We are a consumer brand that sells desk and pocket toys, and a contract manufacturer will build this one for us.
We want a cube-shaped AI pet with a touchscreen, a frosted outside, toy bricks on it and two antennae that are posed by hand.

1. Volume is 50,000 a year. Aim for a landed cost of 16 dollars or less.
2. With all its bricks and antennae on, it fits within 60 mm wide, 60 mm deep and 75 mm high, and weighs no more than 90 g. It travels in a jacket pocket.
3. The front shows a colour touch picture at least 25 mm square. The pet listens, answers aloud, counts steps and joins 2.4 GHz Wi-Fi.
4. The roof and both sides take standard toy bricks: 8 mm grid, studs 4.88 mm across and 1.75 mm high. At least eight studs stay free for the child's own bricks. Every brick we supply pulls off with 1.5 to 3 N a stud.
5. Each antenna turns all the way round, tilts at least 60° from upright in any direction, and stays where it is put. If forced, it comes off whole and does not break.
6. It charges by USB-C at 5 V and draws no more than 2.5 W. One charge gives two hours of talk over Wi-Fi. It also charges while in use, in rooms from 10 to 35 °C.
7. It withstands a 50 N thumb on the screen, 50 N from a plug pushed home, 30 N on the power key, and falls of 0.75 m from a table.
8. It is for children of six and over, under EN 71 and IEC 62115. The battery can be reached only with a tool, but our repair desk must be able to change it.

**Design reasoning**

**A screen and a cell in a cube that wears bricks**

The picture sets the face. A square 1.3 inch display gives 1.3 × 25.4 / √2 = 23.3 mm of picture, which is too small. The 1.54 inch size gives 27.7 mm, and it can be bought already laminated to its touch lens, which suits the cost aim. The module is 31.5 × 33.7 mm and its lens 36.8 mm square. With a 1 mm rim and a frosted skin round it, the face becomes 47.5 mm square. A 3.3 mm brick on each side makes 54.1 mm.

The cell sets much of the depth. I estimate 0.9 W in the circuits while the pet talks over Wi-Fi, so two hours need 1.8 Wh, or about 490 mAh at 3.7 V. I choose a 600 mAh pouch, 30 × 30 × 8 mm and 12 g with its protection circuit. From the front come lens, display, main board, cell, speaker and rear cover, 45 mm in all.

One circuit board would be cheaper than two. Behind the screen, though, it would leave the USB socket far from the rear wall, and at the rear the screen's flexes would have to run round the cell. A socket in a side wall would need a second opening, through the frosted skin. So the main board sits behind the screen and a small port board behind the rear cover, joined by a 14-way flat cable. Three ways carry the supply, 1.5 A against a 1 A peak.

**A frosted skin without a seam through the studs**

Two half shells would put a joint across the roof, and any step in it would upset the 8 mm grid. I use a one-piece sleeve that slides over an opaque core from the front. It is polycarbonate, because its front lip must spring over the bezel until four catches drop about 0.3 mm behind the rim.

At this volume the case parts and bricks are injection moulded. The sleeve's bore opens to the rear at 0.5°, so its wall grows from 1.5 mm at the rear to about 1.85 mm at the front. Its outer sides stay flat for the bricks, so four slides form them together with the 24 studs. The ABS core follows the same taper with 0.15 mm of clearance, and eight small crush ribs take up the play at its rear.

**Thumb, plug and key**

The lens rests on a closed frame of 0.2 mm tape of about 224 mm², so 50 N presses it with 0.22 MPa. Taken alone as a simply supported plate, the 1 mm glass bends 0.0116 × 50 × 34.7² / 6,140 = 0.11 mm. A foam cushion stands 0.2 mm behind the display. On nominal sizes it stays 0.09 mm clear under the thumb, but the tolerances of module and pocket have still to be added up. It catches the module in a fall, and while the gap lasts the tape carries no steady push.

The plug's 50 N must not bend the port board between its two screw bosses. A wall of the carrier runs right under the socket, on a web that reaches the seats of the case screws. As a beam over 32.8 mm it sees 50 × 32.8 / 4 = 410 N mm. Wall and web together, without the plate, then reach about 25 MPa, against roughly 40 MPa for ABS. A second wall lies under the power switch. The key's 2 mm stem end carries 30 N at about 9 MPa. The key stands 0.8 mm proud, moves 0.55 mm and is still 0.25 mm proud when pressed.

**Grip without a tight socket**

A socket that grips all round turns every hundredth of a millimetre into force. My sockets are 4.94 mm and clear the 4.88 mm stud. Only small beads at the mouth, 4.83 mm across, touch it, and the thin wall there springs. I expect 2 to 3 N a stud. The price is brick-grade tooling, held to 0.01 mm on those faces.

The roof wedge stands on four studs at once, so scatter in their pitch would jam it. Its sockets are 5.04 mm, in slit tubes. The four quarter-round tiles behind it come from one mould in two colours, which helps the cost.

Each antenna is a dome on one stud with a lever in its slot. The beads serve as swivel brake: 2.9 N of friction at a 2.44 mm radius gives 7 N mm. A ball joint would tilt every way, but its grip would depend on a spherical fit. I prefer an acetal clip on a 1.5 mm axle moulded across the slot. The clip's seat is 1.42 mm, and I estimate 1.2 N mm of friction. The lever weighs under 0.1 g, so gravity asks at most 0.013 N mm.

The slot stops the rod at 70°. Pushed further, the dome tips off at about 3 × 3.45 / 11.1 = 0.9 N on the ball. The 1.6 mm rod then sees 0.9 × 11 / 0.40 = 25 MPa, well below acetal's yield.

**Closing it, and opening it again**

The main board goes into the core from behind with its flat cable latched. From the front, the cushion and tape go in, both flexes are latched through a window in the pocket floor, and the screen is pressed down. The cell in its tray and the carrier with the speaker slide in from the rear. The port board is latched in hand and screwed on, and the keyed plugs of cell and speaker go in at the open rim. Then come the sleeve, the key and the cover.

A snap-on cover would save screws, but a child could open it. Four 1.7 × 14 mm screws clamp cover, carrier and tray to the core, with 5.6 mm of screw in each boss. Nothing is wired to the cover. To change the cell, the repairer takes out these screws, unplugs cell and speaker, unscrews the port board, unlatches its flat cable, lifts out the carrier and draws the tray.

**Against the brief**

The model doesn't yet have the changes called for below: it still lacks the stiffer wedge tubes, the less wasteful charger and the foil that spreads its heat.

- Cost: not costed, so the 16 dollars aren't shown. Parts, moulds, assembly and freight must be priced before release. The standard screen, the hand-posed antennae and the shared tile mould serve the cost aim.
- Size: met, at 54.1 × 50.1 × 65.4 mm with the key proud and the antennae upright, against 60 × 60 × 75 mm. Leaning back, they make it 27.7 + 12 + 13.3 × sin 70° + 1.6 = 53.8 mm deep. In a pocket, 0.9 N on a ball can tip an antenna off; a trial must show whether the levers have to be shorter.
- Mass: met by estimate. The budget is 67 g, and the mouldings may bring it to about 74 g, against 90 g.
- Picture: met, 27.7 mm square. Voice, steps and Wi-Fi: provided for, to be tested.
- Free studs: met, with six on the roof and four on the sides, where eight are asked. All are drawn 4.88 mm across and 1.75 mm high on the 8 mm grid, as the brief wants.
- Brick grip: missed at the wedge by my estimate, otherwise to be tested. The wedge is the weak spot. It may hold only about 3 N in all, where four studs should give at least 6 N, and a cap could then lift it. Its slit tubes must be made stiffer until the four hold 6 to 12 N in a pull test, though they will then forgive less scatter in the pitch.
- Antennae: turn and tilt are met by each antenna on its own. Both stand on the rear corner studs, because on the front ones the round caps' edge, 7.4 mm away and 6.4 mm above the pivot, would stop the rod at about 45°. Here that edge is √(8² + 16²) − 3.9 = 14.0 mm away, and the ball at 60° reaches only 13.3 × sin 60° + 1.6 = 13.1 mm. It meets the caps at about 68°, and up to there each antenna turns fully; away from the caps it tilts 70°. Only when both lean straight at each other do they meet sooner, at about 51°. That pose stays open: unless you allow it, both levers must shrink from 13.3 mm to under 12 mm. Holding a pose is met by calculation, but the clip may relax with age and needs a test. Coming off whole is met by calculation for a push past the stop; in a straight pull, whether the clip outlasts the base's 3 N is to be tested.
- USB power: not yet shown. The charger takes 0.5 A at 5 V, 2.5 W, which is the limit itself. Its tolerance has to be checked, and the current set lower if it can go over.
- Talk time: 2.2 Wh / 0.9 W = 2.4 h, to be tested.
- Charging in use up to 35 °C: missed. I estimate the cell at 18 K over the room, and the charger is set to stop at 45 °C, because a lithium pouch is commonly charged only up to that. Above about 45 − 18 = 27 °C it therefore pauses while the pet talks. The rise must drop to less than 45 − 35 = 10 K: a less wasteful charger and a foil that spreads the boards' heat to the case have to be worked out and tried. Both add cost, and the foil may weaken the Wi-Fi.
- Plug load: met by calculation in the carrier; the socket's solder joints are to be tested. Key load: met by calculation in the key's stem; the switch and the wall under it are to be tested. Thumb on the glass, and falls: to be tested.
- Toy standards: to be tested. Tool access and cell change: met.

design.py (build123d, millimetres) builds the pieces and their assembly, and ends with product, the parts list, where each made piece names the folder of its shop programs. Its other words: bodies: what moves as one, the first standing still; joins: how the copies of a body hold; joints: a tree, each at 0 in the pose drawn; after: joints that move first; holds_by: the pair that keeps a setting, or hand, or load; stops: copies that meet at the end of a range; followers: pushed along until they touch; cables: drawn only; order: each copy with the way it comes from, and how far; show: about six seconds of the product at work; yearly: how many are made in a year; spec: the ratings, loads, sizes and flows of such a product. Part 1 of 2:

FILE: design.py
"""A frosted cube with a touchscreen, toy bricks and two antennae that are posed by hand."""
from math import acos, cos, degrees, radians, sin, tan

from build123d import *
from build123d.topology import topo_explore_connected_faces


# The case and all in it are drawn as seen from behind: X right, Y up, Z rearward from the face of the lens.
SIZE, CORNER, DEPTH = 47.5, 8.5, 45
DRAFT, LEAD_IN, ROOT_R = 0.5, 0.3, 0.6
MARGIN = 0.3  # outlasts three moulded sizes in a row
UP = (Align.CENTER, Align.CENTER, Align.MIN)

# Toy-brick standard: 8 mm grid, 4.88 studs, 3.2 tiles. Gripping faces are held to 0.01, as in all brick tooling.
PITCH, STUD_D, STUD_H = 8, 4.88, 1.75
SOCKET_D, SOCKET_H = 4.94, 1.9
TUBE_D, TUBE_BORE, TUBE_SLIT = 6.8, 5.04, 2.4  # the wedge stands on four studs at once, so its sockets have room for the scatter of their pitch
TUBE_BEAD_ARC, TUBE_BEAD_AT = 30, 75  # its beads lie this many degrees to each side of the slit, where the tube springs
GRIP_D, BEAD_Z, BEAD_RAMP, BEAD_ARC = 4.83, (0.3, 0.7), 0.25, 10  # beads at a socket's mouth
BRICK, TILE_H, GROOVE, EDGE = 7.8, 3.2, 0.3, 0.15
BRICK_WALL, TILE_ROOF, LAND_W = 0.95, 1.1, 0.7
STUD_FIELD = 23.4  # from the lens to the middle of the roof and side studs

# Sleeve
SLEEVE_L, FRONT_ROUND, LIP = 42.5, 5, 2.7
SLEEVE_WALL, LIP_ROUND, LIP_PLAY, PLAY = 1.5, 1.8, 0.25, 0.15  # wall at the rear edge
CATCH_W, CATCH_Z, CATCH_H, PRELOAD = 6, 1.5, 0.35, 0.04  # four catches on the lip, behind the rim of the bezel
CRUSH_X, CRUSH_W, CRUSH_L = 12, 0.6, 5  # eight ribs that centre the rear of the core in the sleeve

# Core and screen
BEZEL, BEZEL_R = 39, 4.3
LENS, LENS_R, LENS_T, LENS_GAP = 36.8, 3.2, 1, 0.1
DISPLAY_W, DISPLAY_H, DISPLAY_T = 31.5, 33.7, 2.4  # 1.54 inch module with its touch sensor
DISPLAY_PLAY, FLEX_T, POCKET_R = 0.4, 0.2, 0.5  # only the lens is located; the flexes fold round the module's lower edge
TAPE_T, TAPE_NOTCH = 0.2, 2
CUSHION_W, CUSHION_L, CUSHION_R, CUSHION_T, CUSHION_GAP = 31, 33, 1, 0.5, 0.7
WINDOW_W, WINDOW_TOP = 25, 6.5  # in the floor of the display's pocket
CORE_L, CORE_WALL, CORE_ROUND, CORE_FRONT, FLOOR_BACK = 40.5, 1.3, 1.7, 2.9, 5.4
MIC_X, MIC_Y, NOTCH_W, NOTCH_H = -5.1, 18.5, 1.5, 1
BOOT_D, BOOT_GRIP, BOOT_BORE, BOOT_L, BOOT_SEAT = 3.6, 0.2, 1.6, 3.7, 5.4
MIC_MESH_D, MESH_T = 3.2, 0.1
GUIDE_Y, GUIDE_W, GUIDE_TIP = 10, 1, 19.3  # ribs that guide the cell tray and the carrier

# Screws, thread-forming
CASE_PITCH, CASE_SCREW, CASE_SCREW_L, CASE_PILOT, CASE_BOSS = 32.8, 1.7, 14, 1.35, 3.6
BOARD_SCREW, BOARD_SCREW_L, BOARD_PILOT, BOARD_BOSS = 1.4, 4, 1.1, 3.2
POST_D, POST_BORE, POST_FLOOR, SCREW_PLAY = 5.4, 3.5, 1.6, 0.3

# Main board
MAIN, BOARD_T, MAIN_Z, MAIN_NOTCH, MIC_TAB = 36, 1, 8.4, 14.1, (6, 20.2)
MAIN_SCREWS, MAIN_PINS, DOWEL_D, DOWEL_HOLE = [(-15, 9.5), (15, -9)], [(15.5, 7), (-15.5, -12)], 1.3, 1.5
DISPLAY_MOUTH, TOUCH_MOUTH = (-8.6, 1.5), (7.5, -6)  # flex sockets on its front, under the window
LINK_MOUTH = (-17.2, -3.6)  # the flat cable's socket, on both boards
FLEX_15, FLEX_14, FLEX_6 = (6, 3.2, 1, 4.8), (12.4, 4.4, 2, 7.5), (8.4, 4.4, 2, 3.5)  # width, depth, height, flex width

# Cell tray, carrier and speaker
CARRIER_Z, CARRIER_T, TRAY_WALL, TRAY_NOTCH, FLANGE_R = 26.5, 1.2, 1.2, 15.6, 0.4
SEAT_H, WEB_W = 4.4, 2  # the carrier's seats for the posts of the cover, and the webs that join them
CELL_W, CELL_L, CELL_T, CELL_R, CELL_PLAY = 27, 30, 8, 2, 0.3  # the pouch
PAD_W, PAD_T, PAD_R = 26, 1, 2
PROTECTION, PROTECTION_PLAY, BAY_R, LEAD_Y = (3, 22, 6), 0.8, 1, 6
SPEAKER_Y, SPEAKER_D, SPEAKER_T, SPEAKER_RIM, CHAMBER_D = 7.5, 20, 4, 2, 22.2
GASKET_D, GASKET_BORE, GASKET_T, GASKET_GAP, GASKET_SEAT = 22, 16, 2, 1.35, 0.2

# Rear cover, port board and key
COVER_ROUND = 2.4
COVER_WALL, TONGUE_W, TONGUE_L, TONGUE_T = 1.6, 20, 2.5, 1.1
GRILLE_D, GRILLE_PITCH = 1.2, 2.3
GATE_X, GATE_W, RELIEF_H, RELIEF_LAND = 10, 6, 0.6, 0.5  # gates of sleeve and core, and the pockets for their vestiges in the cover
USB_Y, USB_OPENING, USB_SHELL, USB_MOUTH, USB_H = -15, (9.5, 3.7), (8.94, 3.16), (8.34, 2.56), 7  # USB Type-C
PORT_W, PORT_TOP, PORT_NOTCH, PORT_BOTTOM, PORT_Z, PORT_PITCH = 37.4, 5, 13, -18.8, 36.9, 19
REST_W, REST_L, PORT_PINS = 1, 26.5, [(-9.5, -10.6), (9.5, -10.6)]  # walls under the port board
PLUG_X, PLUG_MOUTH, PLUG_L, HEADER_L, HEADER_H = 15.1, 4, 6.3, 4.25, 2.9  # JST SH, 1 mm pitch, on the ears of the port board
KEY_Y, KEY_D, KEY_PROUD, KEY_STEM = -5.2, 5.8, 0.8, 2.2
KEY_FLANGE, KEY_WALL = 7.8, 0.9
SWITCH, SWITCH_H, BUTTON_D, SWITCH_TRAVEL = (4.2, 3.2, 1.8), 2.5, 2, 0.25

# Antennae
DOME_D, DOME_H, SLOT_W, PIVOT_H = 6.3, 5.35, 1.75, 3
SKIRT_D = 6.9  # the skirt flares to this from the dome, because at 6.3 it is too thin to fill round the stud
DOME_BLEND = 12  # degrees above its equator, where the dome runs into the skirt
LEVER_L, ROD_D, BALL_D, FOOT_R, FOOT_T, TILT = 13.3, 1.6, 3.2, 2.3, 1.65, 70
AXLE_D, HUB_R, CLIP_SEAT, CLIP_MOUTH, CLIP_SLIT = 1.5, 1.2, 1.42, 1.26, (1.1, 1.6)  # the foot is a clip on an axle across the slot
LEFT_TILT, RIGHT_TILT = -19, 30

# Wedge, from its rear face forward. HUMP: (y, height of the side wall, half width of the flat top)
WEDGE_W, WEDGE_L, WEDGE_H, SHOULDER = 15.8, 23.8, 6.2, 2.1
HUMP, HUMP_R = [(0, 3.1, 4.4), (-PITCH, 3.1, 4.4), (-WEDGE_L, SHOULDER, 0.5)], 45
NOSE_L, NOSE_W, NOSE_LIP, NOSE_BLEND, WING_ROOT = 27.6, 8, 0.9, 0.35, -13
SCOOP_W, SCOOP_H = 12.2, 3.7
WEDGE_WALL, WEDGE_ROOM = 1.2, [(-1.2, 3.6, 4.8), (-8, 3.6, 4.8), (-14, 2.6, 4.4), (-19, 3.4, 3.1), (-22.5, 4.4, 3.2)]  # (y, half width, height) of the ceiling
WEDGE_STUDS = [(side * PITCH / 2, -BRICK / 2) for side in (-1, 1)]
WEDGE_SOCKETS = [(x, y - row * PITCH) for x, y in WEDGE_STUDS for row in (0, 1)]

# Tiles
NOTCH = 3.6  # in the curved wall of a quarter tile
QUARTER_BEADS = (-8, 98, 225)
TILE_GATE, TILE_POCKET = -2, (2, 0.4, 1.4)  # place of its gate along a straight side; width, depth and height of the pocket that faces it
INGOT_H, INGOT_RIM, INGOT_BEVEL, INGOT_BLEND = 3.3, 0.9, 1, 0.2
DENT_W, DENT_L, DENT_PITCH, DENT_DEPTH = 4.8, 2.7, 8.8, 0.35

# Sizes that follow from these
BORE = SIZE - 2 * SLEEVE_WALL
LEDGE = LENS_T + TAPE_T
FLOOR = LENS_T + DISPLAY_T + CUSHION_GAP
POCKET_W, POCKET_L, POCKET_Y = DISPLAY_W + 2 * DISPLAY_PLAY, DISPLAY_H + 2 * DISPLAY_PLAY + FLEX_T, -FLEX_T / 2
CORE_IN = CORE_FRONT + CORE_WALL
MAIN_BACK, PORT_BACK = MAIN_Z + BOARD_T, PORT_Z + BOARD_T
TRAY_Z, CARRIER_BACK = CARRIER_Z - TRAY_WALL, CARRIER_Z + CARRIER_T
POST_Z = CARRIER_BACK + SEAT_H
CELL_Z = CARRIER_Z - PAD_T - CELL_T
TRAY_FLOOR = CELL_Z - PAD_T
COVER_IN = DEPTH - COVER_WALL
MESH_Z = COVER_IN + GASKET_SEAT - MESH_T
SPEAKER_FACE = MESH_Z - GASKET_GAP
PORT_SCREWS = [(side * PORT_PITCH / 2, USB_Y) for side in (-1, 1)]
KEY_X = PORT_PITCH / 2  # over a wall of the carrier, and a finger's width from the USB plug
KEY_STROKE = MARGIN + SWITCH_TRAVEL
HOLLOW_H = TILE_H - TILE_ROOF
CASE_SCREWS = [(x * CASE_PITCH / 2, y * CASE_PITCH / 2) for x in (-1, 1) for y in (-1, 1)]


def bore_at(z):
    """Width of the sleeve's bore, which opens toward the rear."""
    return BORE - 2 * (SLEEVE_L - z) * tan(radians(DRAFT))


def core_at(z):
    return bore_at(z) - 2 * PLAY


def room_at(z):
    return core_at(z) - 2 * CORE_WALL


def level(z):
    return Plane.XY.offset(z)


def square(size, z, radius=None):
    """A rounded square at z; without a radius its corners are concentric with those of the body."""
    with BuildSketch(level(z)) as outline:
        RectangleRounded(size, size, radius or CORNER - (SIZE - size) / 2)
    return outline.sketch


def discs(d, z, places=((0, 0),)):
    with BuildSketch(level(z)) as outline:
        with Locations(*places):
            Circle(d / 2)
    return outline.sketch


def lead_in(d, z, places, way):
    """Chamfers for the mouths of holes that run from z along +Z (way 1) or -Z (way -1)."""
    with BuildPart() as part:
        extrude(discs(d + 2 * LEAD_IN, z, places), way * LEAD_IN * 1.5, taper=45)
    return part.part


def trapezium(y, half, wall, half_top, top):
    """A section across the wedge: upright walls, sloping sides and a flat top."""
    with BuildSketch(Plane.XZ.offset(-y)) as outline:
        Polygon((-half, 0), (half, 0), (half, wall), (half_top, top), (-half_top, top), (-half, wall), align=None)
    return outline.sketch


def leaning(y, z, angle):
    """A plane across the wedge that faces forward, and leans forward with height."""
    return Plane((0, y, z), (1, 0, 0), (0, -cos(radians(angle)), -sin(radians(angle))))


def stud():
    with BuildPart() as part:
        Cylinder(STUD_D / 2, STUD_H, align=UP)
        fillet(part.edges().sort_by(Axis.Z)[-1], EDGE)
    return part.part


def beads(places=((0, 0),), turn=0, count=2, bore=SOCKET_D, arc=BEAD_ARC):
    """A stud is gripped only by these beads at the mouth of its socket, where the wall is thin and springs: it pulls off with 2 to 3 N.
    They stand 0.055 proud (0.1 in the wedge) and strip off the mould's core."""
    low, high = BEAD_Z
    with BuildPart() as bead:
        with BuildSketch(Plane.XZ.rotated((0, 0, -arc / 2))):
            Polygon((bore / 2 + 0.03, low - BEAD_RAMP), (bore / 2 + 0.03, high + BEAD_RAMP), (GRIP_D / 2, high), (GRIP_D / 2, low), align=None)
        revolve(axis=Axis.Z, revolution_arc=arc)
    with BuildPart() as part:
        with Locations(*places):
            with PolarLocations(0, count, turn):
                add(bead.part)
    return part.part


def lands(places, count, turn=0):
    """Ribs that stand in from the wall of a hollow brick to the bore of its sockets."""
    with BuildSketch() as outline:
        with Locations(*places):
            with PolarLocations(SOCKET_D / 2, count, turn):
                Rectangle(BRICK - SOCKET_D, LAND_W)
            Circle(SOCKET_D / 2, mode=Mode.SUBTRACT)
    return outline.sketch


def all_round(part):
    """The same feature on the four sides of the case."""
    with BuildPart() as four:
        with PolarLocations(0, 4):
            add(part)
    return four.part


def sleeve_room():
    """The sleeve's bore and the opening for the bezel."""
    with BuildPart() as part:
        loft([square(bore_at(z), z) for z in (LIP, SLEEVE_L)], ruled=True)
        fillet(part.faces().sort_by(Axis.Z)[0].edges(), LIP_ROUND)
        extrude(square(BEZEL + LIP_PLAY, 0, BEZEL_R + 0.1), LIP)
    return part.part


def sleeve_catch():
    """The lip springs over the bezel with 35 N a catch. The case screws then clamp the sleeve between the bezel's rim and the cover."""
    tip, root, face = BEZEL / 2 - CATCH_H, (BEZEL + LIP_PLAY) / 2, CATCH_Z - PRELOAD
    with BuildPart() as part:
        with BuildSketch(Plane.XZ):
            Polygon((root + LEAD_IN, face), (root + LEAD_IN, LIP), (root, LIP), (tip, face + 0.2), (tip, face), align=None)
        extrude(amount=CATCH_W / 2, both=True)
    return part.part


def make_sleeve():
    with BuildPart() as part:
        extrude(square(SIZE, 0), SLEEVE_L)
        fillet(part.faces().sort_by(Axis.Z)[0].edges(), FRONT_ROUND)
        add(sleeve_room(), mode=Mode.SUBTRACT)
        chamfer(part.faces().sort_by(Axis.Z)[-1].inner_wires()[0].edges(), LEAD_IN)
        # studs: four by four on the roof, two by two on each side
        for way, count in (((0, 1, 0), 4), ((1, 0, 0), 2), ((-1, 0, 0), 2)):
            with Locations(Plane(Vector(way) * SIZE / 2 + Vector(0, 0, STUD_FIELD), (0, 0, 1), way)):
                with GridLocations(PITCH, PITCH, count, count):
                    add(stud())
        add(all_round(sleeve_catch()))
    return part.part


def catch_groove():
    """In the side of the bezel. The catch bears on its front wall and on its floor."""
    with BuildPart() as part:
        with Locations((BEZEL / 2 - CATCH_H + PRELOAD, 0, CATCH_Z)):
            Box(SIZE, CATCH_W + 2 * MARGIN, CORE_FRONT - CATCH_Z, align=(Align.MIN, Align.CENTER, Align.MIN))
    return part.part


def crush_ribs():
    """Two ribs on one side of the core, which wedge into the sleeve's tapered bore."""
    start, full = CORE_L - CRUSH_L, CORE_L - CRUSH_L / 2
    with BuildPart() as part:
        with BuildSketch(Plane.XZ.offset(-CRUSH_X), Plane.XZ.offset(CRUSH_X)):
            Polygon((core_at(start) / 2 - PLAY, start), (bore_at(full) / 2 + PRELOAD, full), (bore_at(CORE_L) / 2 + PRELOAD, CORE_L), (core_at(CORE_L) / 2 - PLAY, CORE_L), align=None)
        extrude(amount=CRUSH_W / 2, both=True)
    return part.part


def display_pocket(z):
    with BuildSketch(level(z)) as outline:
        with Locations((0, POCKET_Y)):
            RectangleRounded(POCKET_W, POCKET_L, POCKET_R)
    return outline.sketch


def window(z):
    """Through it the screen's flexes are latched from the front, and in it they lie folded."""
    bottom = POCKET_Y - POCKET_L / 2 + 0.2
    with BuildSketch(level(z)) as outline:
        with Locations((0, (WINDOW_TOP + bottom) / 2)):
            RectangleRounded(WINDOW_W, WINDOW_TOP - bottom, 1)
    return outline.sketch


def dowels(z, places, height):
    """Pins on shoulders that locate a board whose front lies at z."""
    with BuildPart() as part:
        extrude(discs(DOWEL_HOLE + 1, z - height, places), height, taper=DRAFT)
        extrude(discs(DOWEL_D, z, places), BOARD_T + 0.6, taper=4)
    return part.part


def make_core():
    with BuildPart() as part:
        loft([square(core_at(z), z) for z in (CORE_FRONT, CORE_L)], ruled=True)
        fillet(part.faces().sort_by(Axis.Z)[0].edges(), CORE_ROUND)
        extrude(square(BEZEL, 0, BEZEL_R), CORE_FRONT, taper=-DRAFT)
        fillet(part.faces().sort_by(Axis.Z)[0].edges(), 0.2)
        loft([square(room_at(z), z) for z in (CORE_IN, CORE_L)], ruled=True, mode=Mode.SUBTRACT)
        chamfer(part.faces().sort_by(Axis.Z)[-1].inner_wires()[0].edges(), LEAD_IN)
        # back of the display pocket, and the seat of the microphone boot
        with BuildSketch(level(CORE_IN)):
            RectangleRounded(POCKET_W + 3.1, POCKET_L + 2, 0.4)
            with Locations(*CASE_SCREWS):
                Circle(CASE_BOSS / 2 + 0.4)
        extrude(amount=FLOOR_BACK - CORE_IN)
        with BuildSketch(level(CORE_IN)):
            with Locations((MIC_X, MIC_Y - 0.1)):
                RectangleRounded(BOOT_D + 2.2, BOOT_D + 2, 1)
        extrude(amount=BOOT_SEAT + 1 - CORE_IN)
        extrude(discs(BOOT_D - BOOT_GRIP, BOOT_SEAT, [(MIC_X, MIC_Y)]), 1, mode=Mode.SUBTRACT)
        add(lead_in(BOOT_D - BOOT_GRIP - 0.1, BOOT_SEAT + 1, [(MIC_X, MIC_Y)], -1), mode=Mode.SUBTRACT)
        # bosses for the case screws, each tied to its corner
        boss_l = TRAY_Z - FLOOR_BACK
        extrude(discs(CASE_BOSS + 2 * boss_l * tan(radians(DRAFT)), FLOOR_BACK, CASE_SCREWS), boss_l, taper=DRAFT)
        with BuildSketch(level(CORE_IN)):
            with PolarLocations(CASE_PITCH / 2 / cos(radians(45)) + 2.7, 4, 45):
                Rectangle(3, 1.2)
        extrude(amount=boss_l - 3, taper=DRAFT)
        extrude(discs(CASE_PILOT, TRAY_Z, CASE_SCREWS), POST_Z + POST_FLOOR - TRAY_Z - CASE_SCREW_L - 1, taper=DRAFT, mode=Mode.SUBTRACT)
        add(lead_in(CASE_PILOT, TRAY_Z, CASE_SCREWS, -1), mode=Mode.SUBTRACT)
        # guide ribs for the cell tray and the carrier
        with BuildSketch(level(CORE_IN)):
            with Locations(*[(side * (GUIDE_TIP + 0.8), GUIDE_Y) for side in (-1, 1)]):
                Rectangle(2, GUIDE_W + 0.4)
        extrude(amount=CARRIER_BACK + 1 - CORE_IN, taper=DRAFT)
        # bosses and pins for the main board
        extrude(discs(BOARD_BOSS, FLOOR_BACK, MAIN_SCREWS), MAIN_Z - FLOOR_BACK, taper=DRAFT)
        extrude(discs(BOARD_PILOT, MAIN_Z, MAIN_SCREWS), -(BOARD_SCREW_L - BOARD_T + 0.5), mode=Mode.SUBTRACT)
        add(lead_in(BOARD_PILOT, MAIN_Z, MAIN_SCREWS, -1), mode=Mode.SUBTRACT)
        add(dowels(MAIN_Z, MAIN_PINS, MAIN_Z - FLOOR_BACK))
        # pockets for lens and display
        extrude(square(LENS + 2 * LENS_GAP, 0, LENS_R + LENS_GAP), LEDGE, taper=DRAFT, mode=Mode.SUBTRACT)
        extrude(display_pocket(LEDGE), FLOOR - LEDGE, taper=DRAFT, mode=Mode.SUBTRACT)
        extrude(window(FLOOR), FLOOR_BACK - FLOOR, mode=Mode.SUBTRACT)
        # the notch above the lens runs on as the microphone's duct
        with BuildSketch():
            with Locations((MIC_X, MIC_Y)):
                RectangleRounded(NOTCH_W, NOTCH_H, 0.45)
        extrude(amount=BOOT_SEAT, mode=Mode.SUBTRACT)
        add(all_round(catch_groove()), mode=Mode.SUBTRACT)
        add(all_round(crush_ribs()))
    return part.part


def gate_relief():
    """Two pockets in the cover for the vestiges of gates: the sleeve's in the flange, inside the seam, and the core's in the end of the spigot."""
    spigot, tongue = core_at(CORE_L) / 2, room_at(CORE_L) / 2 - PLAY
    with BuildPart() as part:
        for inner, outer, z in ((spigot, SIZE / 2 - RELIEF_LAND, SLEEVE_L), (tongue, spigot + PLAY, CORE_L)):
            with Locations((GATE_X, -inner, z)):
                Box(GATE_W + 2 * RELIEF_H, outer - inner, RELIEF_H, align=(Align.CENTER, Align.MAX, Align.MIN))
    return part.part


def make_rear_cover():
    spigot, spigot_end = core_at(CORE_L), CORE_L + MARGIN
    with BuildPart() as part:
        extrude(square(SIZE, SLEEVE_L), DEPTH - SLEEVE_L)
        fillet(part.faces().sort_by(Axis.Z)[-1].edges(), COVER_ROUND)
        # spigot in the sleeve; it ends short of the core, so that the screws clamp through their posts
        extrude(square(spigot, spigot_end), SLEEVE_L - spigot_end)
        chamfer(part.faces().sort_by(Axis.Z)[0].edges(), LEAD_IN)
        extrude(square(spigot - 2 * CORE_WALL, spigot_end), COVER_IN - spigot_end, taper=2 * DRAFT, mode=Mode.SUBTRACT)
        # four tongues stand inside the core and locate the cover
        outside = room_at(CORE_L) / 2 - PLAY
        with BuildSketch(level(spigot_end)):
            with PolarLocations(outside, 4):
                Rectangle(2 * TONGUE_T, TONGUE_W)
        extrude(amount=COVER_IN - spigot_end, taper=-2 * DRAFT)
        with BuildSketch(level(spigot_end)):
            with PolarLocations(outside - TONGUE_T / 2, 4):
                Rectangle(TONGUE_T, TONGUE_W)
        extrude(amount=-TONGUE_L, taper=4 * DRAFT)
        add(gate_relief(), mode=Mode.SUBTRACT)
        # posts for the case screws, counterbored from outside
        extrude(discs(POST_D, POST_Z, CASE_SCREWS), COVER_IN - POST_Z, taper=-DRAFT)
        extrude(discs(POST_BORE, POST_Z + POST_FLOOR, CASE_SCREWS), DEPTH - POST_Z, taper=-DRAFT, mode=Mode.SUBTRACT)
        extrude(discs(CASE_SCREW + SCREW_PLAY, POST_Z, CASE_SCREWS), POST_FLOOR, mode=Mode.SUBTRACT)
        # gasket seat, grille, key hole and USB-C opening
        extrude(discs(GASKET_D + 0.4, COVER_IN, [(0, SPEAKER_Y)]), GASKET_SEAT, mode=Mode.SUBTRACT)
        with BuildSketch(level(COVER_IN)):
            with Locations((0, SPEAKER_Y)):
                Circle(GRILLE_D / 2)
                for ring in (1, 2, 3):
                    with PolarLocations(ring * GRILLE_PITCH, 6 * ring):
                        Circle(GRILLE_D / 2)
            with Locations((KEY_X, KEY_Y)):
                Circle(KEY_D / 2 + 0.12)
            with Locations((0, USB_Y)):
                SlotOverall(*USB_OPENING)
        extrude(amount=COVER_WALL, mode=Mode.SUBTRACT)
        # lead-ins for the key and for the socket's shell
        with BuildSketch(level(COVER_IN)):
            with Locations((KEY_X, KEY_Y)):
                Circle(KEY_D / 2 + 0.12 + LEAD_IN)
            with Locations((0, USB_Y)):
                SlotOverall(*(size + 2 * LEAD_IN for size in USB_OPENING))
        extrude(amount=LEAD_IN * 1.5, taper=45, mode=Mode.SUBTRACT)
    return part.part


def deck(z, thickness):
    """A plate that slides into the core on its guide ribs, and is clamped by the case screws."""
    plate = room_at(z) - 2 * PLAY
    with BuildPart() as part:
        extrude(square(plate, z), thickness)
        chamfer(part.faces().sort_by(Axis.Z)[0].edges(), LEAD_IN)
        with BuildSketch(level(z)):
            with Locations(*CASE_SCREWS):
                Circle((CASE_SCREW + SCREW_PLAY) / 2)
            with Locations((-plate / 2, GUIDE_Y), (plate / 2, GUIDE_Y)):
                Rectangle(plate - 2 * (GUIDE_TIP - PLAY), GUIDE_W + 2 * PLAY)
        extrude(amount=thickness, mode=Mode.SUBTRACT)
    return part.part


def cell_pocket(z, wall=0):
    """The pouch bears on the pocket's sides and shoulders; its protection circuit lies free in a bay."""
    more, bay = CELL_PLAY + wall, PROTECTION[1] / 2 + PROTECTION_PLAY + wall
    with BuildSketch(level(z)) as outline:
        RectangleRounded(CELL_W + 2 * more, CELL_L + 2 * more, CELL_R + more)
        with Locations((CELL_W / 2, 0)):
            RectangleRounded(2 * (PROTECTION[0] + PROTECTION_PLAY + wall), 2 * bay, BAY_R + wall)
        fillet([outline.vertices().sort_by_distance((CELL_W / 2 + more, side * bay, 0))[0] for side in (-1, 1)], ROOT_R)
    return outline.sketch


def make_cell_tray():
    """A closed box round the cell, with the carrier for its lid; it hangs by its four corners on the case screws."""
    with BuildPart() as part:
        add(deck(TRAY_Z, TRAY_WALL))
        extrude(cell_pocket(TRAY_FLOOR - TRAY_WALL, TRAY_WALL), CARRIER_Z - TRAY_FLOOR + TRAY_WALL, taper=-DRAFT)
        fillet(part.faces().sort_by(Axis.Z)[0].edges(), ROOT_R + TRAY_WALL)
        # the flange's root has a smaller round, which clears the bosses of the core
        fillet(part.faces().filter_by(Plane.XY).sort_by(Axis.Z)[1].inner_wires().sort_by(SortBy.LENGTH)[-1].edges(), FLANGE_R)
        # the flange is cut back between the corners, for the flat cable and for fingers
        with BuildSketch(level(CARRIER_Z)):
            with PolarLocations(SIZE / 2, 4):
                Rectangle(SIZE - CELL_W, TRAY_NOTCH)
            add(cell_pocket(0, TRAY_WALL + FLANGE_R + PLAY), mode=Mode.SUBTRACT)
        extrude(amount=-TRAY_WALL, mode=Mode.SUBTRACT)
        extrude(cell_pocket(TRAY_FLOOR), CARRIER_Z - TRAY_FLOOR, taper=-DRAFT, mode=Mode.SUBTRACT)
        fillet(part.faces().filter_by(Plane.XY).sort_by(Axis.Z)[1].edges(), ROOT_R)
        chamfer(max(part.faces().sort_by(Axis.Z)[-1].inner_wires(), key=lambda wire: wire.length).edges(), LEAD_IN)
    return part.part


def make_carrier():
    """Lid of the cell tray, with the speaker's chamber and the seat of the port board behind."""
    edge, centre = room_at(CARRIER_Z) / 2, [(0, SPEAKER_Y)]
    chamber_l, rest_h = SPEAKER_FACE - CARRIER_BACK, PORT_Z - CARRIER_BACK
    root = 2 * rest_h * tan(radians(DRAFT))
    with BuildPart() as part:
        add(deck(CARRIER_Z, CARRIER_T))
        # open notches for the flat cable and the cell's leads
        with BuildSketch(level(CARRIER_Z)):
            with Locations((-edge, LINK_MOUTH[1])):
                RectangleRounded(6.4, FLEX_14[3] + 2, 1)
            with Locations((edge, LEAD_Y)):
                RectangleRounded(2 * edge - CELL_W, 4.4, 1)
        extrude(amount=CARRIER_T, mode=Mode.SUBTRACT)
        # plug and key press the port board onto these walls, which run right under the USB socket and the switch
        with BuildSketch(level(CARRIER_BACK)):
            with Locations((0, USB_Y)):
                Rectangle(REST_L, REST_W + root)
        extrude(amount=rest_h, taper=DRAFT)
        with BuildSketch(level(CARRIER_BACK)):
            with Locations(*PORT_SCREWS):
                Rectangle(REST_W + root, PLUG_MOUTH - USB_Y, align=(Align.CENTER, Align.MIN))
        extrude(amount=rest_h, taper=DRAFT)
        extrude(discs(BOARD_BOSS + root, CARRIER_BACK, PORT_SCREWS), rest_h, taper=DRAFT)
        add(dowels(PORT_Z, PORT_PINS, rest_h))
        # two webs carry that push on into the seats, which stand over the bosses of the core
        with BuildSketch(level(CARRIER_BACK)):
            with Locations((0, USB_Y), (0, -USB_Y)):
                Rectangle(CASE_PITCH, WEB_W)
        extrude(amount=SEAT_H, taper=2 * DRAFT)
        extrude(discs(POST_D, CARRIER_BACK, CASE_SCREWS), SEAT_H, taper=2 * DRAFT)
        extrude(discs(CASE_SCREW + SCREW_PLAY, CARRIER_BACK, CASE_SCREWS), SEAT_H, taper=-2 * DRAFT, mode=Mode.SUBTRACT)
        # the speaker's chamber
        extrude(discs(CHAMBER_D + 2 * chamber_l * tan(radians(DRAFT)), CARRIER_BACK, centre), chamber_l, taper=DRAFT)
        extrude(discs(SPEAKER_D - 1.4, CARRIER_BACK, centre), chamber_l, taper=-2 * DRAFT, mode=Mode.SUBTRACT)
        # all of these are rounded where they meet the plate and each other
        roots = part.faces().filter_by(Plane.XY).filter_by_position(Axis.Z, CARRIER_BACK - 0.01, CARRIER_BACK + 0.01).edges()
        uprights = part.edges().filter_by(lambda line: line.bounding_box().size.Z > SEAT_H / 2)
        fillet([line for line in roots + uprights if len(topo_explore_connected_faces(line)) == 2 and line.is_interior], ROOT_R)
        # pilots for the port board's screws
        extrude(discs(BOARD_PILOT, PORT_Z, PORT_SCREWS), -(BOARD_SCREW_L + 1), taper=DRAFT, mode=Mode.SUBTRACT)
        add(lead_in(BOARD_PILOT, PORT_Z, PORT_SCREWS, -1), mode=Mode.SUBTRACT)
        # the speaker's seat and the slot for its leads
        extrude(discs(SPEAKER_D + 0.25, SPEAKER_FACE, centre), -SPEAKER_RIM, taper=2 * DRAFT, mode=Mode.SUBTRACT)
        add(lead_in(SPEAKER_D + 0.15, SPEAKER_FACE, centre, -1), mode=Mode.SUBTRACT)
        with BuildSketch(level(SPEAKER_FACE)):
            with Locations((-SPEAKER_D / 2, SPEAKER_Y)):
                Rectangle(5, 2)
        extrude(amount=-SPEAKER_T, taper=2 * DRAFT, mode=Mode.SUBTRACT)
    return part.part


def make_key_cap():
    """Its flange lies inside the cover, and its skirt stands it on the switch until the cover is on. Its stem stands off the switch, which no tolerance
    can then hold down, and its head is still proud of the cover at the end of its stroke."""
    room = COVER_IN - PORT_BACK
    with BuildPart() as part:
        extrude(discs(KEY_D, 0), COVER_WALL + KEY_PROUD)
        fillet(part.edges().sort_by(Axis.Z)[-1], 0.5)
        extrude(discs(KEY_FLANGE, 0), -(room - KEY_STROKE - MARGIN), taper=DRAFT)
        extrude(discs(KEY_FLANGE - 2 * KEY_WALL - 0.2, -KEY_WALL / 2), -room, taper=-DRAFT, mode=Mode.SUBTRACT)
        extrude(discs(KEY_STEM, -KEY_WALL / 2), -(room - KEY_WALL / 2 - SWITCH_H - MARGIN), taper=4 * DRAFT)
    return part.part


def make_microphone_boot():
    """A sleeve with a sealing lip, drawn at its free length."""
    with BuildPart() as part:
        with BuildSketch(Plane.XZ):
            Polygon((BOOT_BORE / 2, 0), (BOOT_D / 2, 0), (BOOT_D / 2, BOOT_L - 1), (BOOT_D / 2 - 0.4, BOOT_L), (BOOT_BORE / 2 - 0.1, BOOT_L), align=None)
        revolve(axis=Axis.Z)
    return part.part


def make_lens_tape():
    """A closed frame of double-sided tape, notched at the microphone's duct."""
    with BuildPart() as part:
        with BuildSketch():
            RectangleRounded(LENS, LENS, LENS_R)
            add(display_pocket(0), mode=Mode.SUBTRACT)
            with Locations((MIC_X, MIC_Y)):
                Rectangle(TAPE_NOTCH, NOTCH_H, mode=Mode.SUBTRACT)
        extrude(amount=TAPE_T)
    return part.part


def washer(d, thickness, bore=0):
    with BuildPart() as part:
        Cylinder(d / 2, thickness, align=UP)
        if bore:
            Hole(bore / 2)
    return part.part


def make_display_cushion():
    """Soft foam round the window. It stands 0.2 off the display and only catches it in a fall, so the lens tape bears no steady load."""
    with BuildPart() as part:
        with BuildSketch():
            RectangleRounded(CUSHION_W, CUSHION_L, CUSHION_R)
            with Locations((0, WINDOW_TOP)):
                Rectangle(WINDOW_W, CUSHION_L, align=(Align.CENTER, Align.MAX), mode=Mode.SUBTRACT)
        extrude(amount=CUSHION_T)
    return part.part


def make_cell_pad():
    """One on each face of the cell; together they give way to its swelling."""
    with BuildPart() as part:
        extrude(square(PAD_W, 0, PAD_R), PAD_T)
    return part.part


def make_speaker_gasket():
    return washer(GASKET_D, GASKET_T, GASKET_BORE)


def make_speaker_mesh():
    return washer(GASKET_D, MESH_T)


def make_microphone_mesh():
    return washer(MIC_MESH_D, MESH_T)


def make_main_board():
    """Notched round the case bosses, with a tab for the microphone."""
    with BuildPart() as part:
        with BuildSketch() as outline:
            Rectangle(MAIN, 2 * MAIN_NOTCH)
            Rectangle(2 * MAIN_NOTCH, MAIN)
            with Locations((MIC_X, MAIN / 2)):
                Rectangle(MIC_TAB[0], 2 * MIC_TAB[1] - MAIN)
            fillet(outline.vertices(), 1)
            with Locations(*MAIN_SCREWS):
                Circle((BOARD_SCREW + SCREW_PLAY) / 2, mode=Mode.SUBTRACT)
            with Locations(*MAIN_PINS):
                Circle(DOWEL_HOLE / 2, mode=Mode.SUBTRACT)
            with Locations((MIC_X, MIC_Y)):
                Circle(0.25, mode=Mode.SUBTRACT)
        extrude(amount=BOARD_T)
    return part.part


def make_port_board():
    """Carries the USB-C socket, the charger and the power switch, and on its ears the sockets for cell and speaker."""
    with BuildPart() as part:
        with BuildSketch() as outline:
            with Locations((0, PORT_TOP)):
                Rectangle(PORT_W, PORT_TOP + PORT_NOTCH, align=(Align.CENTER, Align.MAX))
                Rectangle(2 * PORT_NOTCH, PORT_TOP - PORT_BOTTOM, align=(Align.CENTER, Align.MAX))
            with Locations((0, SPEAKER_Y)):
                Circle(CHAMBER_D / 2 + 0.5, mode=Mode.SUBTRACT)
            fillet(outline.vertices(), 1)
            with Locations(*PORT_SCREWS):
                Circle((BOARD_SCREW + SCREW_PLAY) / 2, mode=Mode.SUBTRACT)
            with Locations(*PORT_PINS):
                Circle(DOWEL_HOLE / 2, mode=Mode.SUBTRACT)
        extrude(amount=BOARD_T)
    return part.part


# Bricks and antennae stand on z = 0.

def make_antenna_base():
    """It pulls off its stud with under 3 N, and turns on it with about 7 N mm."""
    # the ends of the slot lie along the rod at full tilt, and stop it
    stop_at = lambda x: PIVOT_H + x / tan(radians(TILT)) - ROD_D / 2 / sin(radians(TILT))
    clear, centre = FOOT_R + 0.1, DOME_H - DOME_D / 2
    with BuildPart() as part:
        with BuildSketch(Plane.XZ):
            with BuildLine():
                dome = CenterArc((0, centre), DOME_D / 2, DOME_BLEND, 90 - DOME_BLEND)
                TangentArc(dome @ 0, (SKIRT_D / 2, 0), tangent=-(dome % 0))
                Polyline((SKIRT_D / 2, 0), (0, 0), (0, DOME_H))
            make_face()
        revolve(axis=Axis.Z)
        extrude(discs(SOCKET_D, 0), SOCKET_H, mode=Mode.SUBTRACT)
        with BuildSketch(Plane.XZ):
            Polygon((0, stop_at(0)), (DOME_D, stop_at(DOME_D)), (DOME_D, DOME_D), (0, DOME_D), align=None)
            mirror(about=Plane.YZ)
            # below the stops the slot follows the lever's foot, which keeps the wall full
            with Locations((0, PIVOT_H)):
                Circle(clear)
        extrude(amount=SLOT_W / 2, both=True, mode=Mode.SUBTRACT)
        # the lever's axle ties the cheeks together
        with Locations((0, 0, PIVOT_H)):
            Cylinder(AXLE_D / 2, SLOT_W, rotation=(90, 0, 0))
        add(beads())
    return part.part


def make_antenna_lever():
    """Origin on the pivot. The foot runs free between the cheeks. Its two jaws snap over the axle with 4 N, at 2% of strain, and then hold the lever
    with about 1.2 N mm of friction. Forced past its stop, it tips the dome off its stud before the rod yields."""
    flank = acos(HUB_R / FOOT_R)
    spread = 180 - TILT - degrees(flank)  # the flanks lie flat over the stud at full tilt
    polar = lambda r, angle: (r * sin(radians(angle)), r * cos(radians(angle)))
    slit_w, slit_top = CLIP_SLIT
    with BuildPart() as part:
        with BuildSketch(Plane.XZ):
            with BuildLine():
                ThreePointArc(polar(FOOT_R, -spread), (0, FOOT_R), polar(FOOT_R, spread))
                ThreePointArc(polar(HUB_R, TILT - 180), (0, -HUB_R), polar(HUB_R, 180 - TILT))
                for side in (-1, 1):
                    Line(polar(FOOT_R, side * spread), polar(HUB_R, side * (180 - TILT)))
            make_face()
            # seat, slit and flared mouth of the clip
            Circle(CLIP_SEAT / 2, mode=Mode.SUBTRACT)
            SlotCenterToCenter(2 * slit_top - slit_w, slit_w, rotation=90, mode=Mode.SUBTRACT)
            Polygon((-CLIP_MOUTH / 2, 0), (-CLIP_MOUTH / 2, -AXLE_D / 3), (-HUB_R * 3 / 4, -HUB_R), (HUB_R * 3 / 4, -HUB_R), (CLIP_MOUTH / 2, -AXLE_D / 3), (CLIP_MOUTH / 2, 0), align=None, mode=Mode.SUBTRACT)
        extrude(amount=FOOT_T / 2, both=True)
        with BuildSketch(Plane.XZ):
            with Locations((0, LEVER_L)):
                Circle(BALL_D / 2)
            with Locations((0, slit_top + 0.2)):
                Rectangle(ROD_D, LEVER_L - slit_top, align=(Align.CENTER, Align.MIN))
            split(bisect_by=Plane.YZ)
        revolve(axis=Axis.Z)
    return part.part


def wedge_hollow():
    """The hollow under the wedge, with four tubes that grip the roof's studs and the cores of its own studs."""
    with BuildPart() as part:
        loft([trapezium(y, WEDGE_W / 2 - WEDGE_WALL, SOCKET_H + 0.1, top, ceiling) for y, top, ceiling in WEDGE_ROOM], ruled=True)
        split(bisect_by=leaning(WEDGE_ROOM[0][0], 0, 4 * DRAFT))
        with BuildPart(mode=Mode.SUBTRACT):
            extrude(discs(TUBE_D, 0, WEDGE_SOCKETS), WEDGE_H, taper=-2 * DRAFT)
            # the rear tubes run into the corners
            with Locations(*[(1.5 * x, y / 2) for x, y in WEDGE_STUDS]):
                Box(PITCH / 2, BRICK / 2, WEDGE_H, align=UP)
            extrude(discs(GRIP_D - 0.2, 0, WEDGE_SOCKETS), WEDGE_H, taper=2 * DRAFT, mode=Mode.SUBTRACT)
            # each is slit toward its neighbour, so that it springs
            with BuildSketch():
                with Locations(*[(0, y) for x, y in WEDGE_SOCKETS if x > 0]):
                    Rectangle(PITCH, TUBE_SLIT)
            extrude(amount=WEDGE_H, taper=2 * DRAFT, mode=Mode.SUBTRACT)
        extrude(discs(TUBE_BORE, 0, WEDGE_SOCKETS), SOCKET_H)
        for x, y in WEDGE_SOCKETS:
            slit = 180 if x > 0 else 0
            for turn in (slit - TUBE_BEAD_AT, slit + TUBE_BEAD_AT):
                add(beads([(x, y)], turn, 1, TUBE_BORE, TUBE_BEAD_ARC), mode=Mode.SUBTRACT)
        extrude(discs(TUBE_BORE + 2 * EDGE, 0, WEDGE_SOCKETS), EDGE, taper=45)
        extrude(discs(STUD_D - 2, SOCKET_H, WEDGE_STUDS), WEDGE_H - SOCKET_H + 0.4, taper=2 * DRAFT)
    return part.part


def wedge_chin():
    """The air under the wedge's nose, with the scoop between its cheeks."""
    lip = WEDGE_H - NOSE_LIP
    with BuildPart() as part:
        with BuildSketch(Plane.YZ):
            with BuildLine():
                Polyline((-WEDGE_L, SHOULDER), (-WEDGE_L, 0), (-2 * WEDGE_L, 0), (-2 * WEDGE_L, lip), (-NOSE_L, lip))
                RadiusArc((-NOSE_L, lip), (-WEDGE_L, SHOULDER), 12)
            make_face()
        extrude(amount=2 * WEDGE_W, both=True)
        loft([trapezium(-WEDGE_L, SCOOP_W / 2, SHOULDER, NOSE_W / 2 + 0.2, SCOOP_H), trapezium(0.2 - NOSE_L, SCOOP_W / 2, SHOULDER, NOSE_W / 2 - 1, lip - 0.3)], ruled=True)
        split(bisect_by=leaning(-WEDGE_L, 0, 2 * DRAFT))
    return part.part


def make_wedge():
    half = WEDGE_W / 2
    with BuildPart() as part:
        # the hump falls toward the front
        loft([trapezium(y, half, wall, top, WEDGE_H) for y, wall, top in HUMP], ruled=True)
        with BuildSketch(Plane.YZ):
            with Locations((-PITCH, 0)):
                Rectangle(WEDGE_L, 2 * WEDGE_H, align=(Align.MAX, Align.MIN))
            with Locations((-PITCH, WEDGE_H - HUMP_R)):
                Circle(HUMP_R, mode=Mode.SUBTRACT)
        extrude(amount=WEDGE_W, both=True, mode=Mode.SUBTRACT)
        # the wing rises out of it toward the nose
        with BuildPart():
            extrude(trapezium(WING_ROOT, half, SHOULDER, NOSE_W / 2, WEDGE_H), NOSE_L + WING_ROOT)
            with BuildSketch(Plane.YZ):
                with BuildLine():
                    Polyline((WING_ROOT, SHOULDER + 0.3), (WING_ROOT, 2 * WEDGE_H), (-NOSE_L, 2 * WEDGE_H), (-NOSE_L, WEDGE_H))
                    RadiusArc((-NOSE_L, WEDGE_H), (WING_ROOT, SHOULDER + 0.3), -100)
                make_face()
            extrude(amount=WEDGE_W, both=True, mode=Mode.SUBTRACT)
        split(bisect_by=leaning(0, 0, 2 * DRAFT))
        add(wedge_chin(), mode=Mode.SUBTRACT)
        # blends on the edges that meet at the top of the nose
        tips = part.vertices().group_by(Axis.Y)[0].group_by(Axis.Z)[-1]
        fillet([edge for edge in part.edges() if any(vertex in tips for vertex in edge.vertices())], NOSE_BLEND)
        extrude(discs(BRICK - 0.1, SHOULDER, WEDGE_STUDS), WEDGE_H - SHOULDER, taper=2 * DRAFT)
        with Locations(*[(x, y, WEDGE_H) for x, y in WEDGE_STUDS]):
            add(stud())
        add(wedge_hollow(), mode=Mode.SUBTRACT)
    return part.part


def make_round_cap():
    with BuildPart() as part:
        extrude(discs(BRICK, GROOVE), TILE_H - GROOVE)
        fillet(part.edges().sort_by(Axis.Z)[-1], 0.25)
        extrude(discs(BRICK - 2 * GROOVE, 0), GROOVE)
        # hollow, with four lands round the stud
        with BuildSketch():
            Circle(BRICK / 2 - BRICK_WALL)
            add(lands([(0, 0)], 4), mode=Mode.SUBTRACT)
        extrude(amount=HOLLOW_H, mode=Mode.SUBTRACT)
        add(beads())
        extrude(discs(SOCKET_D + 2 * EDGE, 0), EDGE, taper=45, mode=Mode.SUBTRACT)
    return part.part


def quadrant(z, inset):
    with BuildSketch(level(z)) as outline:
        with Locations((-BRICK / 2, -BRICK / 2)):
            Circle(BRICK - inset)
        Rectangle(BRICK - 2 * inset, BRICK - 2 * inset, mode=Mode.INTERSECT)
    return outline.sketch


def quarter_hollow():
    """The stud is held between a land in the corner and the two free ends of the curved wall."""
    with BuildPart() as part:
        with BuildSketch():
            add(quadrant(0, BRICK_WALL))
            with Locations((GROOVE, GROOVE)):  # the straight walls keep their thickness behind the groove
                Rectangle(BRICK - 2 * BRICK_WALL, BRICK - 2 * BRICK_WALL, mode=Mode.INTERSECT)
            with Locations((-SOCKET_D / 2, -SOCKET_D / 2)):
                Rectangle(BRICK - SOCKET_D, BRICK - SOCKET_D, mode=Mode.SUBTRACT)
            Circle(SOCKET_D / 2)
            Rectangle(BRICK, NOTCH, rotation=45, align=(Align.MIN, Align.CENTER))
        extrude(amount=HOLLOW_H)
    return part.part


def quarter_pocket():
    """A tile is gated on one straight side; this pocket in the other takes the vestige of the next tile's gate."""
    with BuildPart() as part:
        with Locations((TILE_GATE, -BRICK / 2)):
            Box(*TILE_POCKET, align=(Align.CENTER, Align.MIN, Align.MIN))
    return part.part


def make_quarter_tile():
    """Origin on its stud, which shows through a notch in the curved wall."""
    with BuildPart() as part:
        extrude(quadrant(GROOVE, 0), TILE_H - GROOVE)
        extrude(quadrant(0, GROOVE), GROOVE)
        fillet(part.faces().sort_by(Axis.Z)[-1].edges(), 0.1)
        add(quarter_hollow(), mode=Mode.SUBTRACT)
        add(quarter_pocket(), mode=Mode.SUBTRACT)
        for angle in QUARTER_BEADS:
            add(beads(turn=angle, count=1))
    return part.part


def make_ingot_tile():
    length = BRICK + PITCH
    with BuildPart() as part:
        with BuildSketch(level(INGOT_RIM)):
            Rectangle(BRICK, length)
        with BuildSketch(level(INGOT_H)):
            Rectangle(BRICK - 2 * INGOT_BEVEL, length - 2 * INGOT_BEVEL)
        loft(ruled=True)
        with Locations((0, 0, GROOVE)):
            Box(BRICK, length, INGOT_RIM - GROOVE, align=UP)
        fillet(part.edges().filter_by(Plane.XY, reverse=True) + part.faces().sort_by(Axis.Z)[-1].edges(), INGOT_BLEND)
        Box(BRICK - 2 * GROOVE, length - 2 * GROOVE, GROOVE, align=UP)
        with BuildSketch(level(INGOT_H)):
            with GridLocations(0, DENT_PITCH, 1, 2):
                RectangleRounded(DENT_W, DENT_L, 0.35)
        extrude(amount=-DENT_DEPTH, taper=35, mode=Mode.SUBTRACT)
        # hollow, with lands on its four walls round two studs
        sockets = [(0, side * PITCH / 2) for side in (-1, 1)]
        with BuildPart(mode=Mode.SUBTRACT):
            with BuildSketch():
                RectangleRounded(BRICK - 2 * BRICK_WALL, length - 2 * BRICK_WALL, 1)
            extrude(amount=INGOT_H - DENT_DEPTH - BRICK_WALL, taper=10)
            with BuildSketch():
                add(lands(sockets, 4))
                Rectangle(2 * LAND_W, PITCH, mode=Mode.SUBTRACT)
            extrude(amount=INGOT_H, mode=Mode.SUBTRACT)
        add(beads(sockets))
        extrude(discs(SOCKET_D + 2 * EDGE, 0, sockets), EDGE, taper=45, mode=Mode.SUBTRACT)
    return part.part


# Bought parts

def make_lens():
    with BuildPart() as part:
        extrude(square(LENS, 0, LENS_R), LENS_T)
        chamfer(part.faces().sort_by(Axis.Z)[0].edges(), 0.1)
    return part.part


def make_display():
    with BuildPart() as part:
        with BuildSketch():
            RectangleRounded(DISPLAY_W, DISPLAY_H, 0.4)
        extrude(amount=DISPLAY_T)
    return part.part


def make_cell():
    with BuildPart() as part:
        Box(CELL_W, CELL_L, CELL_T, align=UP)
        fillet(part.edges().filter_by(Axis.Z), CELL_R)
        fillet(part.edges().filter_by(Plane.XY), 1)
    return part.part


def make_protection_circuit():
    """The cell's protection board and thermistor, taped to its edge."""
    with BuildPart() as part:
        with Locations(((CELL_W + PROTECTION[0]) / 2, 0, CELL_T / 2)):
            Box(*PROTECTION)
        fillet(part.edges().group_by(Axis.X)[-1], 0.6)
    return part.part


def make_speaker():
    """Face on z = 0, magnet toward -z, solder tab on its -x side."""
    r = SPEAKER_D / 2
    with BuildPart() as part:
        with BuildSketch(Plane.XZ):
            Polygon((0, -0.6), (4, -0.9), (r - 2, -0.5), (r - 2, 0), (r, 0), (r, -SPEAKER_RIM), (6, -SPEAKER_RIM), (5.5, -SPEAKER_T), (0, -SPEAKER_T), align=None)
        revolve(axis=Axis.Z)
        with Locations((-7, 0, -SPEAKER_RIM - 0.5)):
            Box(2, 4, 1)
    return part.part

def make_flex_socket(width, depth, height, flex):
    """Origin under its mouth, which faces -y."""
    with BuildPart() as part:
        Box(width, depth, height, align=(Align.CENTER, Align.MIN, Align.MIN))
        with Locations((0, 0, height / 2)):
            Box(flex + 0.1, depth, 0.4, mode=Mode.SUBTRACT)
    return part.part


def make_lead_socket(ways):
    """JST SH side-entry header, keyed by a rib. Its mouth faces +z, and its -x side lies on the board."""
    with BuildPart() as part:
        Box(HEADER_H, ways + 2, HEADER_L, align=UP)
        with Locations((0, 0, 1.3)):
            Box(1.9, ways + 1, 3, align=UP, mode=Mode.SUBTRACT)
            with Locations((1, 0)):
                Box(0.5, 0.8, 3, align=UP, mode=Mode.SUBTRACT)
    return part.part


def make_lead_plug(ways):
    with BuildPart() as part:
        with Locations((0, 0, 1.3)):
            Box(1.92, ways + 1.02, PLUG_L - 1.3, align=UP)
            with Locations((1, 0)):
                Box(0.4, 0.7, 3, align=UP)
        with Locations((0, 0, HEADER_L)):
            Box(HEADER_H - 0.1, ways + 2, PLUG_L - HEADER_L, align=UP)
    return part.part


def make_usb_socket():
    """Upright USB Type-C receptacle."""
    with BuildPart() as part:
        with BuildSketch():
            SlotOverall(*USB_SHELL)
        extrude(amount=USB_H)
        with BuildSketch(level(USB_H)):
            SlotOverall(*USB_MOUTH)
        extrude(amount=-6.2, mode=Mode.SUBTRACT)
        Box(6.7, 0.7, USB_H - 1.7, align=UP)
    return part.part


def make_switch():
    with BuildPart() as part:
        Box(*SWITCH, align=UP)
        extrude(discs(BUTTON_D + 0.1, SWITCH[2]), -(0.8 + SWITCH_TRAVEL), mode=Mode.SUBTRACT)
    return part.part


def make_switch_button():
    with BuildPart() as part:
        extrude(discs(BUTTON_D, SWITCH[2] - 0.8), SWITCH_H - SWITCH[2] + 0.8)
    return part.part


def make_screw(d, length):
    """Pan head with a cross recess, thread-forming."""
    head, high = 0.95 * d, 0.83 * d
    with BuildPart() as part:
        with BuildSketch(Plane.XZ):
            Polygon((0, -length), (0.15, -length), (d / 2, 0.8 * d - length), (d / 2, 0), (head, 0), (head, 0.55 * high), (0.7 * head, high), (0, high), align=None)
        revolve(axis=Axis.Z)
        with BuildSketch(level(high)):
            Rectangle(d, d / 4)
            Rectangle(d / 4, d)
        extrude(amount=-high / 2, mode=Mode.SUBTRACT)
    return part.part


# Places in the product: z up, the screen toward -y, the middle of the roof studs over the origin.
CASE = Location(Plane((0, -STUD_FIELD, SIZE / 2), (-1, 0, 0), (0, 1, 0)))
ANTENNA_X, ANTENNA_Y = 1.5 * PITCH, 1.5 * PITCH  # the rear corner studs, far enough from the round caps for 60° of tilt every way
WEDGE_Y = (BRICK - PITCH) / 2


def case(x=0, y=0, z=0):
    return CASE * Pos(x, y, z)


def header(side):
    """On an ear of the port board, with its mouth toward the roof."""
    return CASE * Location(Plane((side * PLUG_X, PLUG_MOUTH - HEADER_L, PORT_BACK + HEADER_H / 2), (0, 0, 1), (0, 1, 0)))


def quarter(turn):
    """One of the four tiles that make the round patch behind the caps."""
    return Pos(0, PITCH, SIZE) * Rot(0, 0, turn) * Pos(PITCH / 2, PITCH / 2)


def way(x, y, z):
    return [-x, z, y]


def lead(d, finish, *points):
    """A cable through (x, y, z, direction) points of the case."""
    return {"d": d, "finish": finish, "through": [["body", list(case(*p[:3]).position), way(*p[3])] for p in points]}


if __name__ == "__main__":
    base, lever, cap, tile, ingot = make_antenna_base(), make_antenna_lever(), make_round_cap(), make_quarter_tile(), make_ingot_tile()
    case_screw, board_screw = make_screw(CASE_SCREW, CASE_SCREW_L), make_screw(BOARD_SCREW, BOARD_SCREW_L)
    link_socket, cell_pad = make_flex_socket(*FLEX_14), make_cell_pad()
    assembly = Compound(children=[
        case() * make_core(),  # Core-1
        case() * make_sleeve(),  # Sleeve-1
        case() * make_rear_cover(),  # Rear cover-1
        case() * make_lens(),  # Lens-1
        case(z=LENS_T) * make_display(),  # Display-1
        case(z=LENS_T) * make_lens_tape(),  # Lens tape-1
        case(z=FLOOR - CUSHION_T) * make_display_cushion(),  # Display cushion-1
        case(MIC_X, MIC_Y, BOOT_SEAT) * make_microphone_mesh(),  # Microphone mesh-1
        case(MIC_X, MIC_Y, BOOT_SEAT + MESH_T) * make_microphone_boot(),  # Microphone boot-1
        case(z=MAIN_Z) * make_main_board(),  # Main board-1
        case(*DISPLAY_MOUTH, MAIN_Z) * Rot(0, 180, 0) * make_flex_socket(*FLEX_15),  # Display socket-1
        case(*TOUCH_MOUTH, MAIN_Z) * Rot(0, 180, 0) * make_flex_socket(*FLEX_6),  # Touch socket-1
        case(*LINK_MOUTH, MAIN_BACK) * Rot(0, 0, -90) * link_socket,  # Flat cable socket-1
        *[case(x, y, MAIN_BACK) * board_screw for x, y in MAIN_SCREWS],  # Board screw
        case() * make_cell_tray(),  # Cell tray-1
        case() * make_carrier(),  # Carrier-1
        *[case(z=z) * cell_pad for z in (TRAY_FLOOR, CELL_Z + CELL_T)],  # Cell pad
        case(z=CELL_Z) * make_cell(),  # Cell-1
        case(z=CELL_Z) * make_protection_circuit(),  # Protection circuit-1
        case(0, SPEAKER_Y, SPEAKER_FACE) * make_speaker(),  # Speaker-1
        case(0, SPEAKER_Y, MESH_Z - GASKET_T) * make_speaker_gasket(),  # Speaker gasket-1
        case(0, SPEAKER_Y, MESH_Z) * make_speaker_mesh(),  # Speaker mesh-1
        case(z=PORT_Z) * make_port_board(),  # Port board-1
        case(*LINK_MOUTH, PORT_Z) * Rot(0, 0, -90) * Rot(0, 180, 0) * link_socket,  # Flat cable socket-2
        header(1) * make_lead_socket(3),  # Cell socket-1
        header(1) * make_lead_plug(3),  # Cell plug-1
        header(-1) * make_lead_socket(2),  # Speaker socket-1
        header(-1) * make_lead_plug(2),  # Speaker plug-1
        case(0, USB_Y, PORT_BACK) * make_usb_socket(),  # USB socket-1
        case(KEY_X, KEY_Y, PORT_BACK) * make_switch(),  # Switch-1
        case(KEY_X, KEY_Y, PORT_BACK) * make_switch_button(),  # Switch button-1
        case(KEY_X, KEY_Y, COVER_IN) * make_key_cap(),  # Key cap-1
        *[case(x, y, PORT_BACK) * board_screw for x, y in PORT_SCREWS],  # Board screw
        *[case(x, y, POST_Z + POST_FLOOR) * case_screw for x, y in CASE_SCREWS],  # Case screw
        Pos(0, WEDGE_Y, SIZE) * make_wedge(),  # Wedge-1
        *[Pos(side * PITCH / 2, -PITCH / 2, SIZE + WEDGE_H) * cap for side in (-1, 1)],  # Round cap
        *[quarter(turn) * tile for turn in (0, 90)],  # Yellow tile
        *[quarter(turn) * tile for turn in (180, 270)],  # Orange tile
        *[Pos(side * SIZE / 2, -PITCH / 2, SIZE / 2) * Rot(0, side * 90, 90) * ingot for side in (-1, 1)],  # Ingot tile
        *[Pos(side * ANTENNA_X, ANTENNA_Y, SIZE) * base for side in (-1, 1)],  # Antenna base
        Pos(-ANTENNA_X, ANTENNA_Y, SIZE + PIVOT_H) * Rot(0, LEFT_TILT, 0) * lever,  # Antenna lever-1
        Pos(ANTENNA_X, ANTENNA_Y, SIZE + PIVOT_H) * Rot(0, RIGHT_TILT, 0) * lever,  # Antenna lever-2
    ])

REAR, FRONT, ABOVE = [0, 1, 0], [0, -1, 0], [0, 0, 1]
WHITE, YELLOW = "#f2f2f2 plastic", "#f2c60f plastic"
SCREEN = "1.54 inch 240 x 240 TFT display 3.3 V 0.15 W, laminated to its capacitive touch lens"
POUCH = "lithium polymer pouch cell 8 x 30 x 30 mm over its protection circuit, 3.7 V 600 mAh, with 2 A cut-out and 10k B3950 thermistor"
TACT = "tact switch 4.2 x 3.2 x 2.5, 1.6 N, 12 V 50 mA"
ANTENNAE = (("left", 1, -ANTENNA_X, LEFT_TILT), ("right", 2, ANTENNA_X, RIGHT_TILT))
FOLD_L, FOLD_R = 6, 1.6  # folds of the flexes and of the flat cable
LINK_X, LINK_Y, LINK_FOLD = LINK_MOUTH[0] - 2.2, LINK_MOUTH[1], LINK_MOUTH[0] + 4.5
LINK_FRONT, LINK_REAR = MAIN_BACK + FLEX_14[2] / 2, PORT_Z - FLEX_14[2] / 2
FLEX_Z, PLUG_Z, TAB_Z = LENS_T + DISPLAY_T + FLEX_T, PORT_BACK + HEADER_H / 2, SPEAKER_FACE - SPEAKER_RIM - 0.7
PLUG_END, LOOP_Y = PLUG_MOUTH - HEADER_L + PLUG_L, 12

product = {
    "name": "Cube AI pet with screen",
    "yearly": 50000,
    "pieces": {
        "Core": {"folder": "core", "material": "ABS", "finish": "#e9e7dc plastic"},
        "Sleeve": {"folder": "sleeve", "material": "PC", "finish": "frosted clear"},  # frosted by the texture of its mould
        "Rear cover": {"folder": "rear_cover", "material": "ABS", "finish": "#f6f5f0 plastic"},
        "Carrier": {"folder": "carrier", "material": "ABS", "finish": "#e9e7dc plastic"},
        "Cell tray": {"folder": "cell_tray", "material": "ABS", "finish": "#e9e7dc plastic"},
        "Key cap": {"folder": "key_cap", "material": "ABS", "finish": "#f6f5f0 plastic"},
        "Lens tape": {"folder": "lens_tape", "material": "PET", "finish": "black plastic"},  # acrylic adhesive on both sides of the film
        # the foams are soft polyurethane and the meshes woven polyester, each with an adhesive back
        "Display cushion": {"folder": "display_cushion", "material": "foam", "finish": "black foam"},
        "Microphone mesh": {"folder": "microphone_mesh", "material": "fabric", "finish": "black fabric"},
        "Microphone boot": {"folder": "microphone_boot", "material": "silicone", "finish": "black rubber"},
        "Cell pad": {"folder": "cell_pad", "material": "foam", "finish": "black foam"},
        "Speaker gasket": {"folder": "speaker_gasket", "material": "foam", "finish": "black foam"},
        "Speaker mesh": {"folder": "speaker_mesh", "material": "fabric", "finish": "black fabric"},
        "Main board": {"folder": "main_board", "material": "FR4", "finish": "green plastic"},
        "Port board": {"folder": "port_board", "material": "FR4", "finish": "green plastic"},
        "Wedge": {"folder": "wedge", "material": "ABS", "finish": WHITE},
        "Round cap": {"folder": "round_cap", "material": "ABS", "finish": WHITE},
        "Yellow tile": {"folder": "quarter_tile", "material": "ABS", "finish": YELLOW},
        "Orange tile": {"folder": "quarter_tile", "material": "ABS", "finish": "#f7a515 plastic"},
        "Ingot tile": {"folder": "ingot_tile", "material": "ABS", "finish": YELLOW},
        "Antenna base": {"folder": "antenna_base", "material": "ABS", "finish": "#0a0a0a plastic"},
        "Antenna lever": {"folder": "antenna_lever", "material": "acetal (POM)", "finish": YELLOW},
        "Lens": {"bought": SCREEN, "material": "glass", "finish": "#050505 plastic", "grams": 3.4},  # clear glass with a black border over a dark screen
        "Display": {"bought": SCREEN, "finish": "stainless steel", "grams": 5},
        "Cell": {"bought": POUCH, "finish": "#c4c7cc plastic", "grams": 11.4},  # the pouch is aluminium foil between plastic films
        "Protection circuit": {"bought": POUCH, "finish": "#d9a521 plastic", "grams": 0.6},
        "Speaker": {"bought": "speaker 20 x 4 mm, 8 ohm 1 W", "finish": "black plastic", "grams": 2.6},
        "Display socket": {"bought": "FPC connector Hirose FH26, 15 ways, 0.3 mm pitch", "finish": "black plastic", "grams": 0.03},
        "Touch socket": {"bought": "FPC connector TE 1734839, 6 ways, 0.5 mm pitch", "finish": "#e8e0c8 plastic", "grams": 0.1},
        "Flat cable socket": {"bought": "FFC connector TE 1734839, 14 ways, 0.5 mm pitch, 0.5 A a way", "finish": "#e8e0c8 plastic", "grams": 0.17},
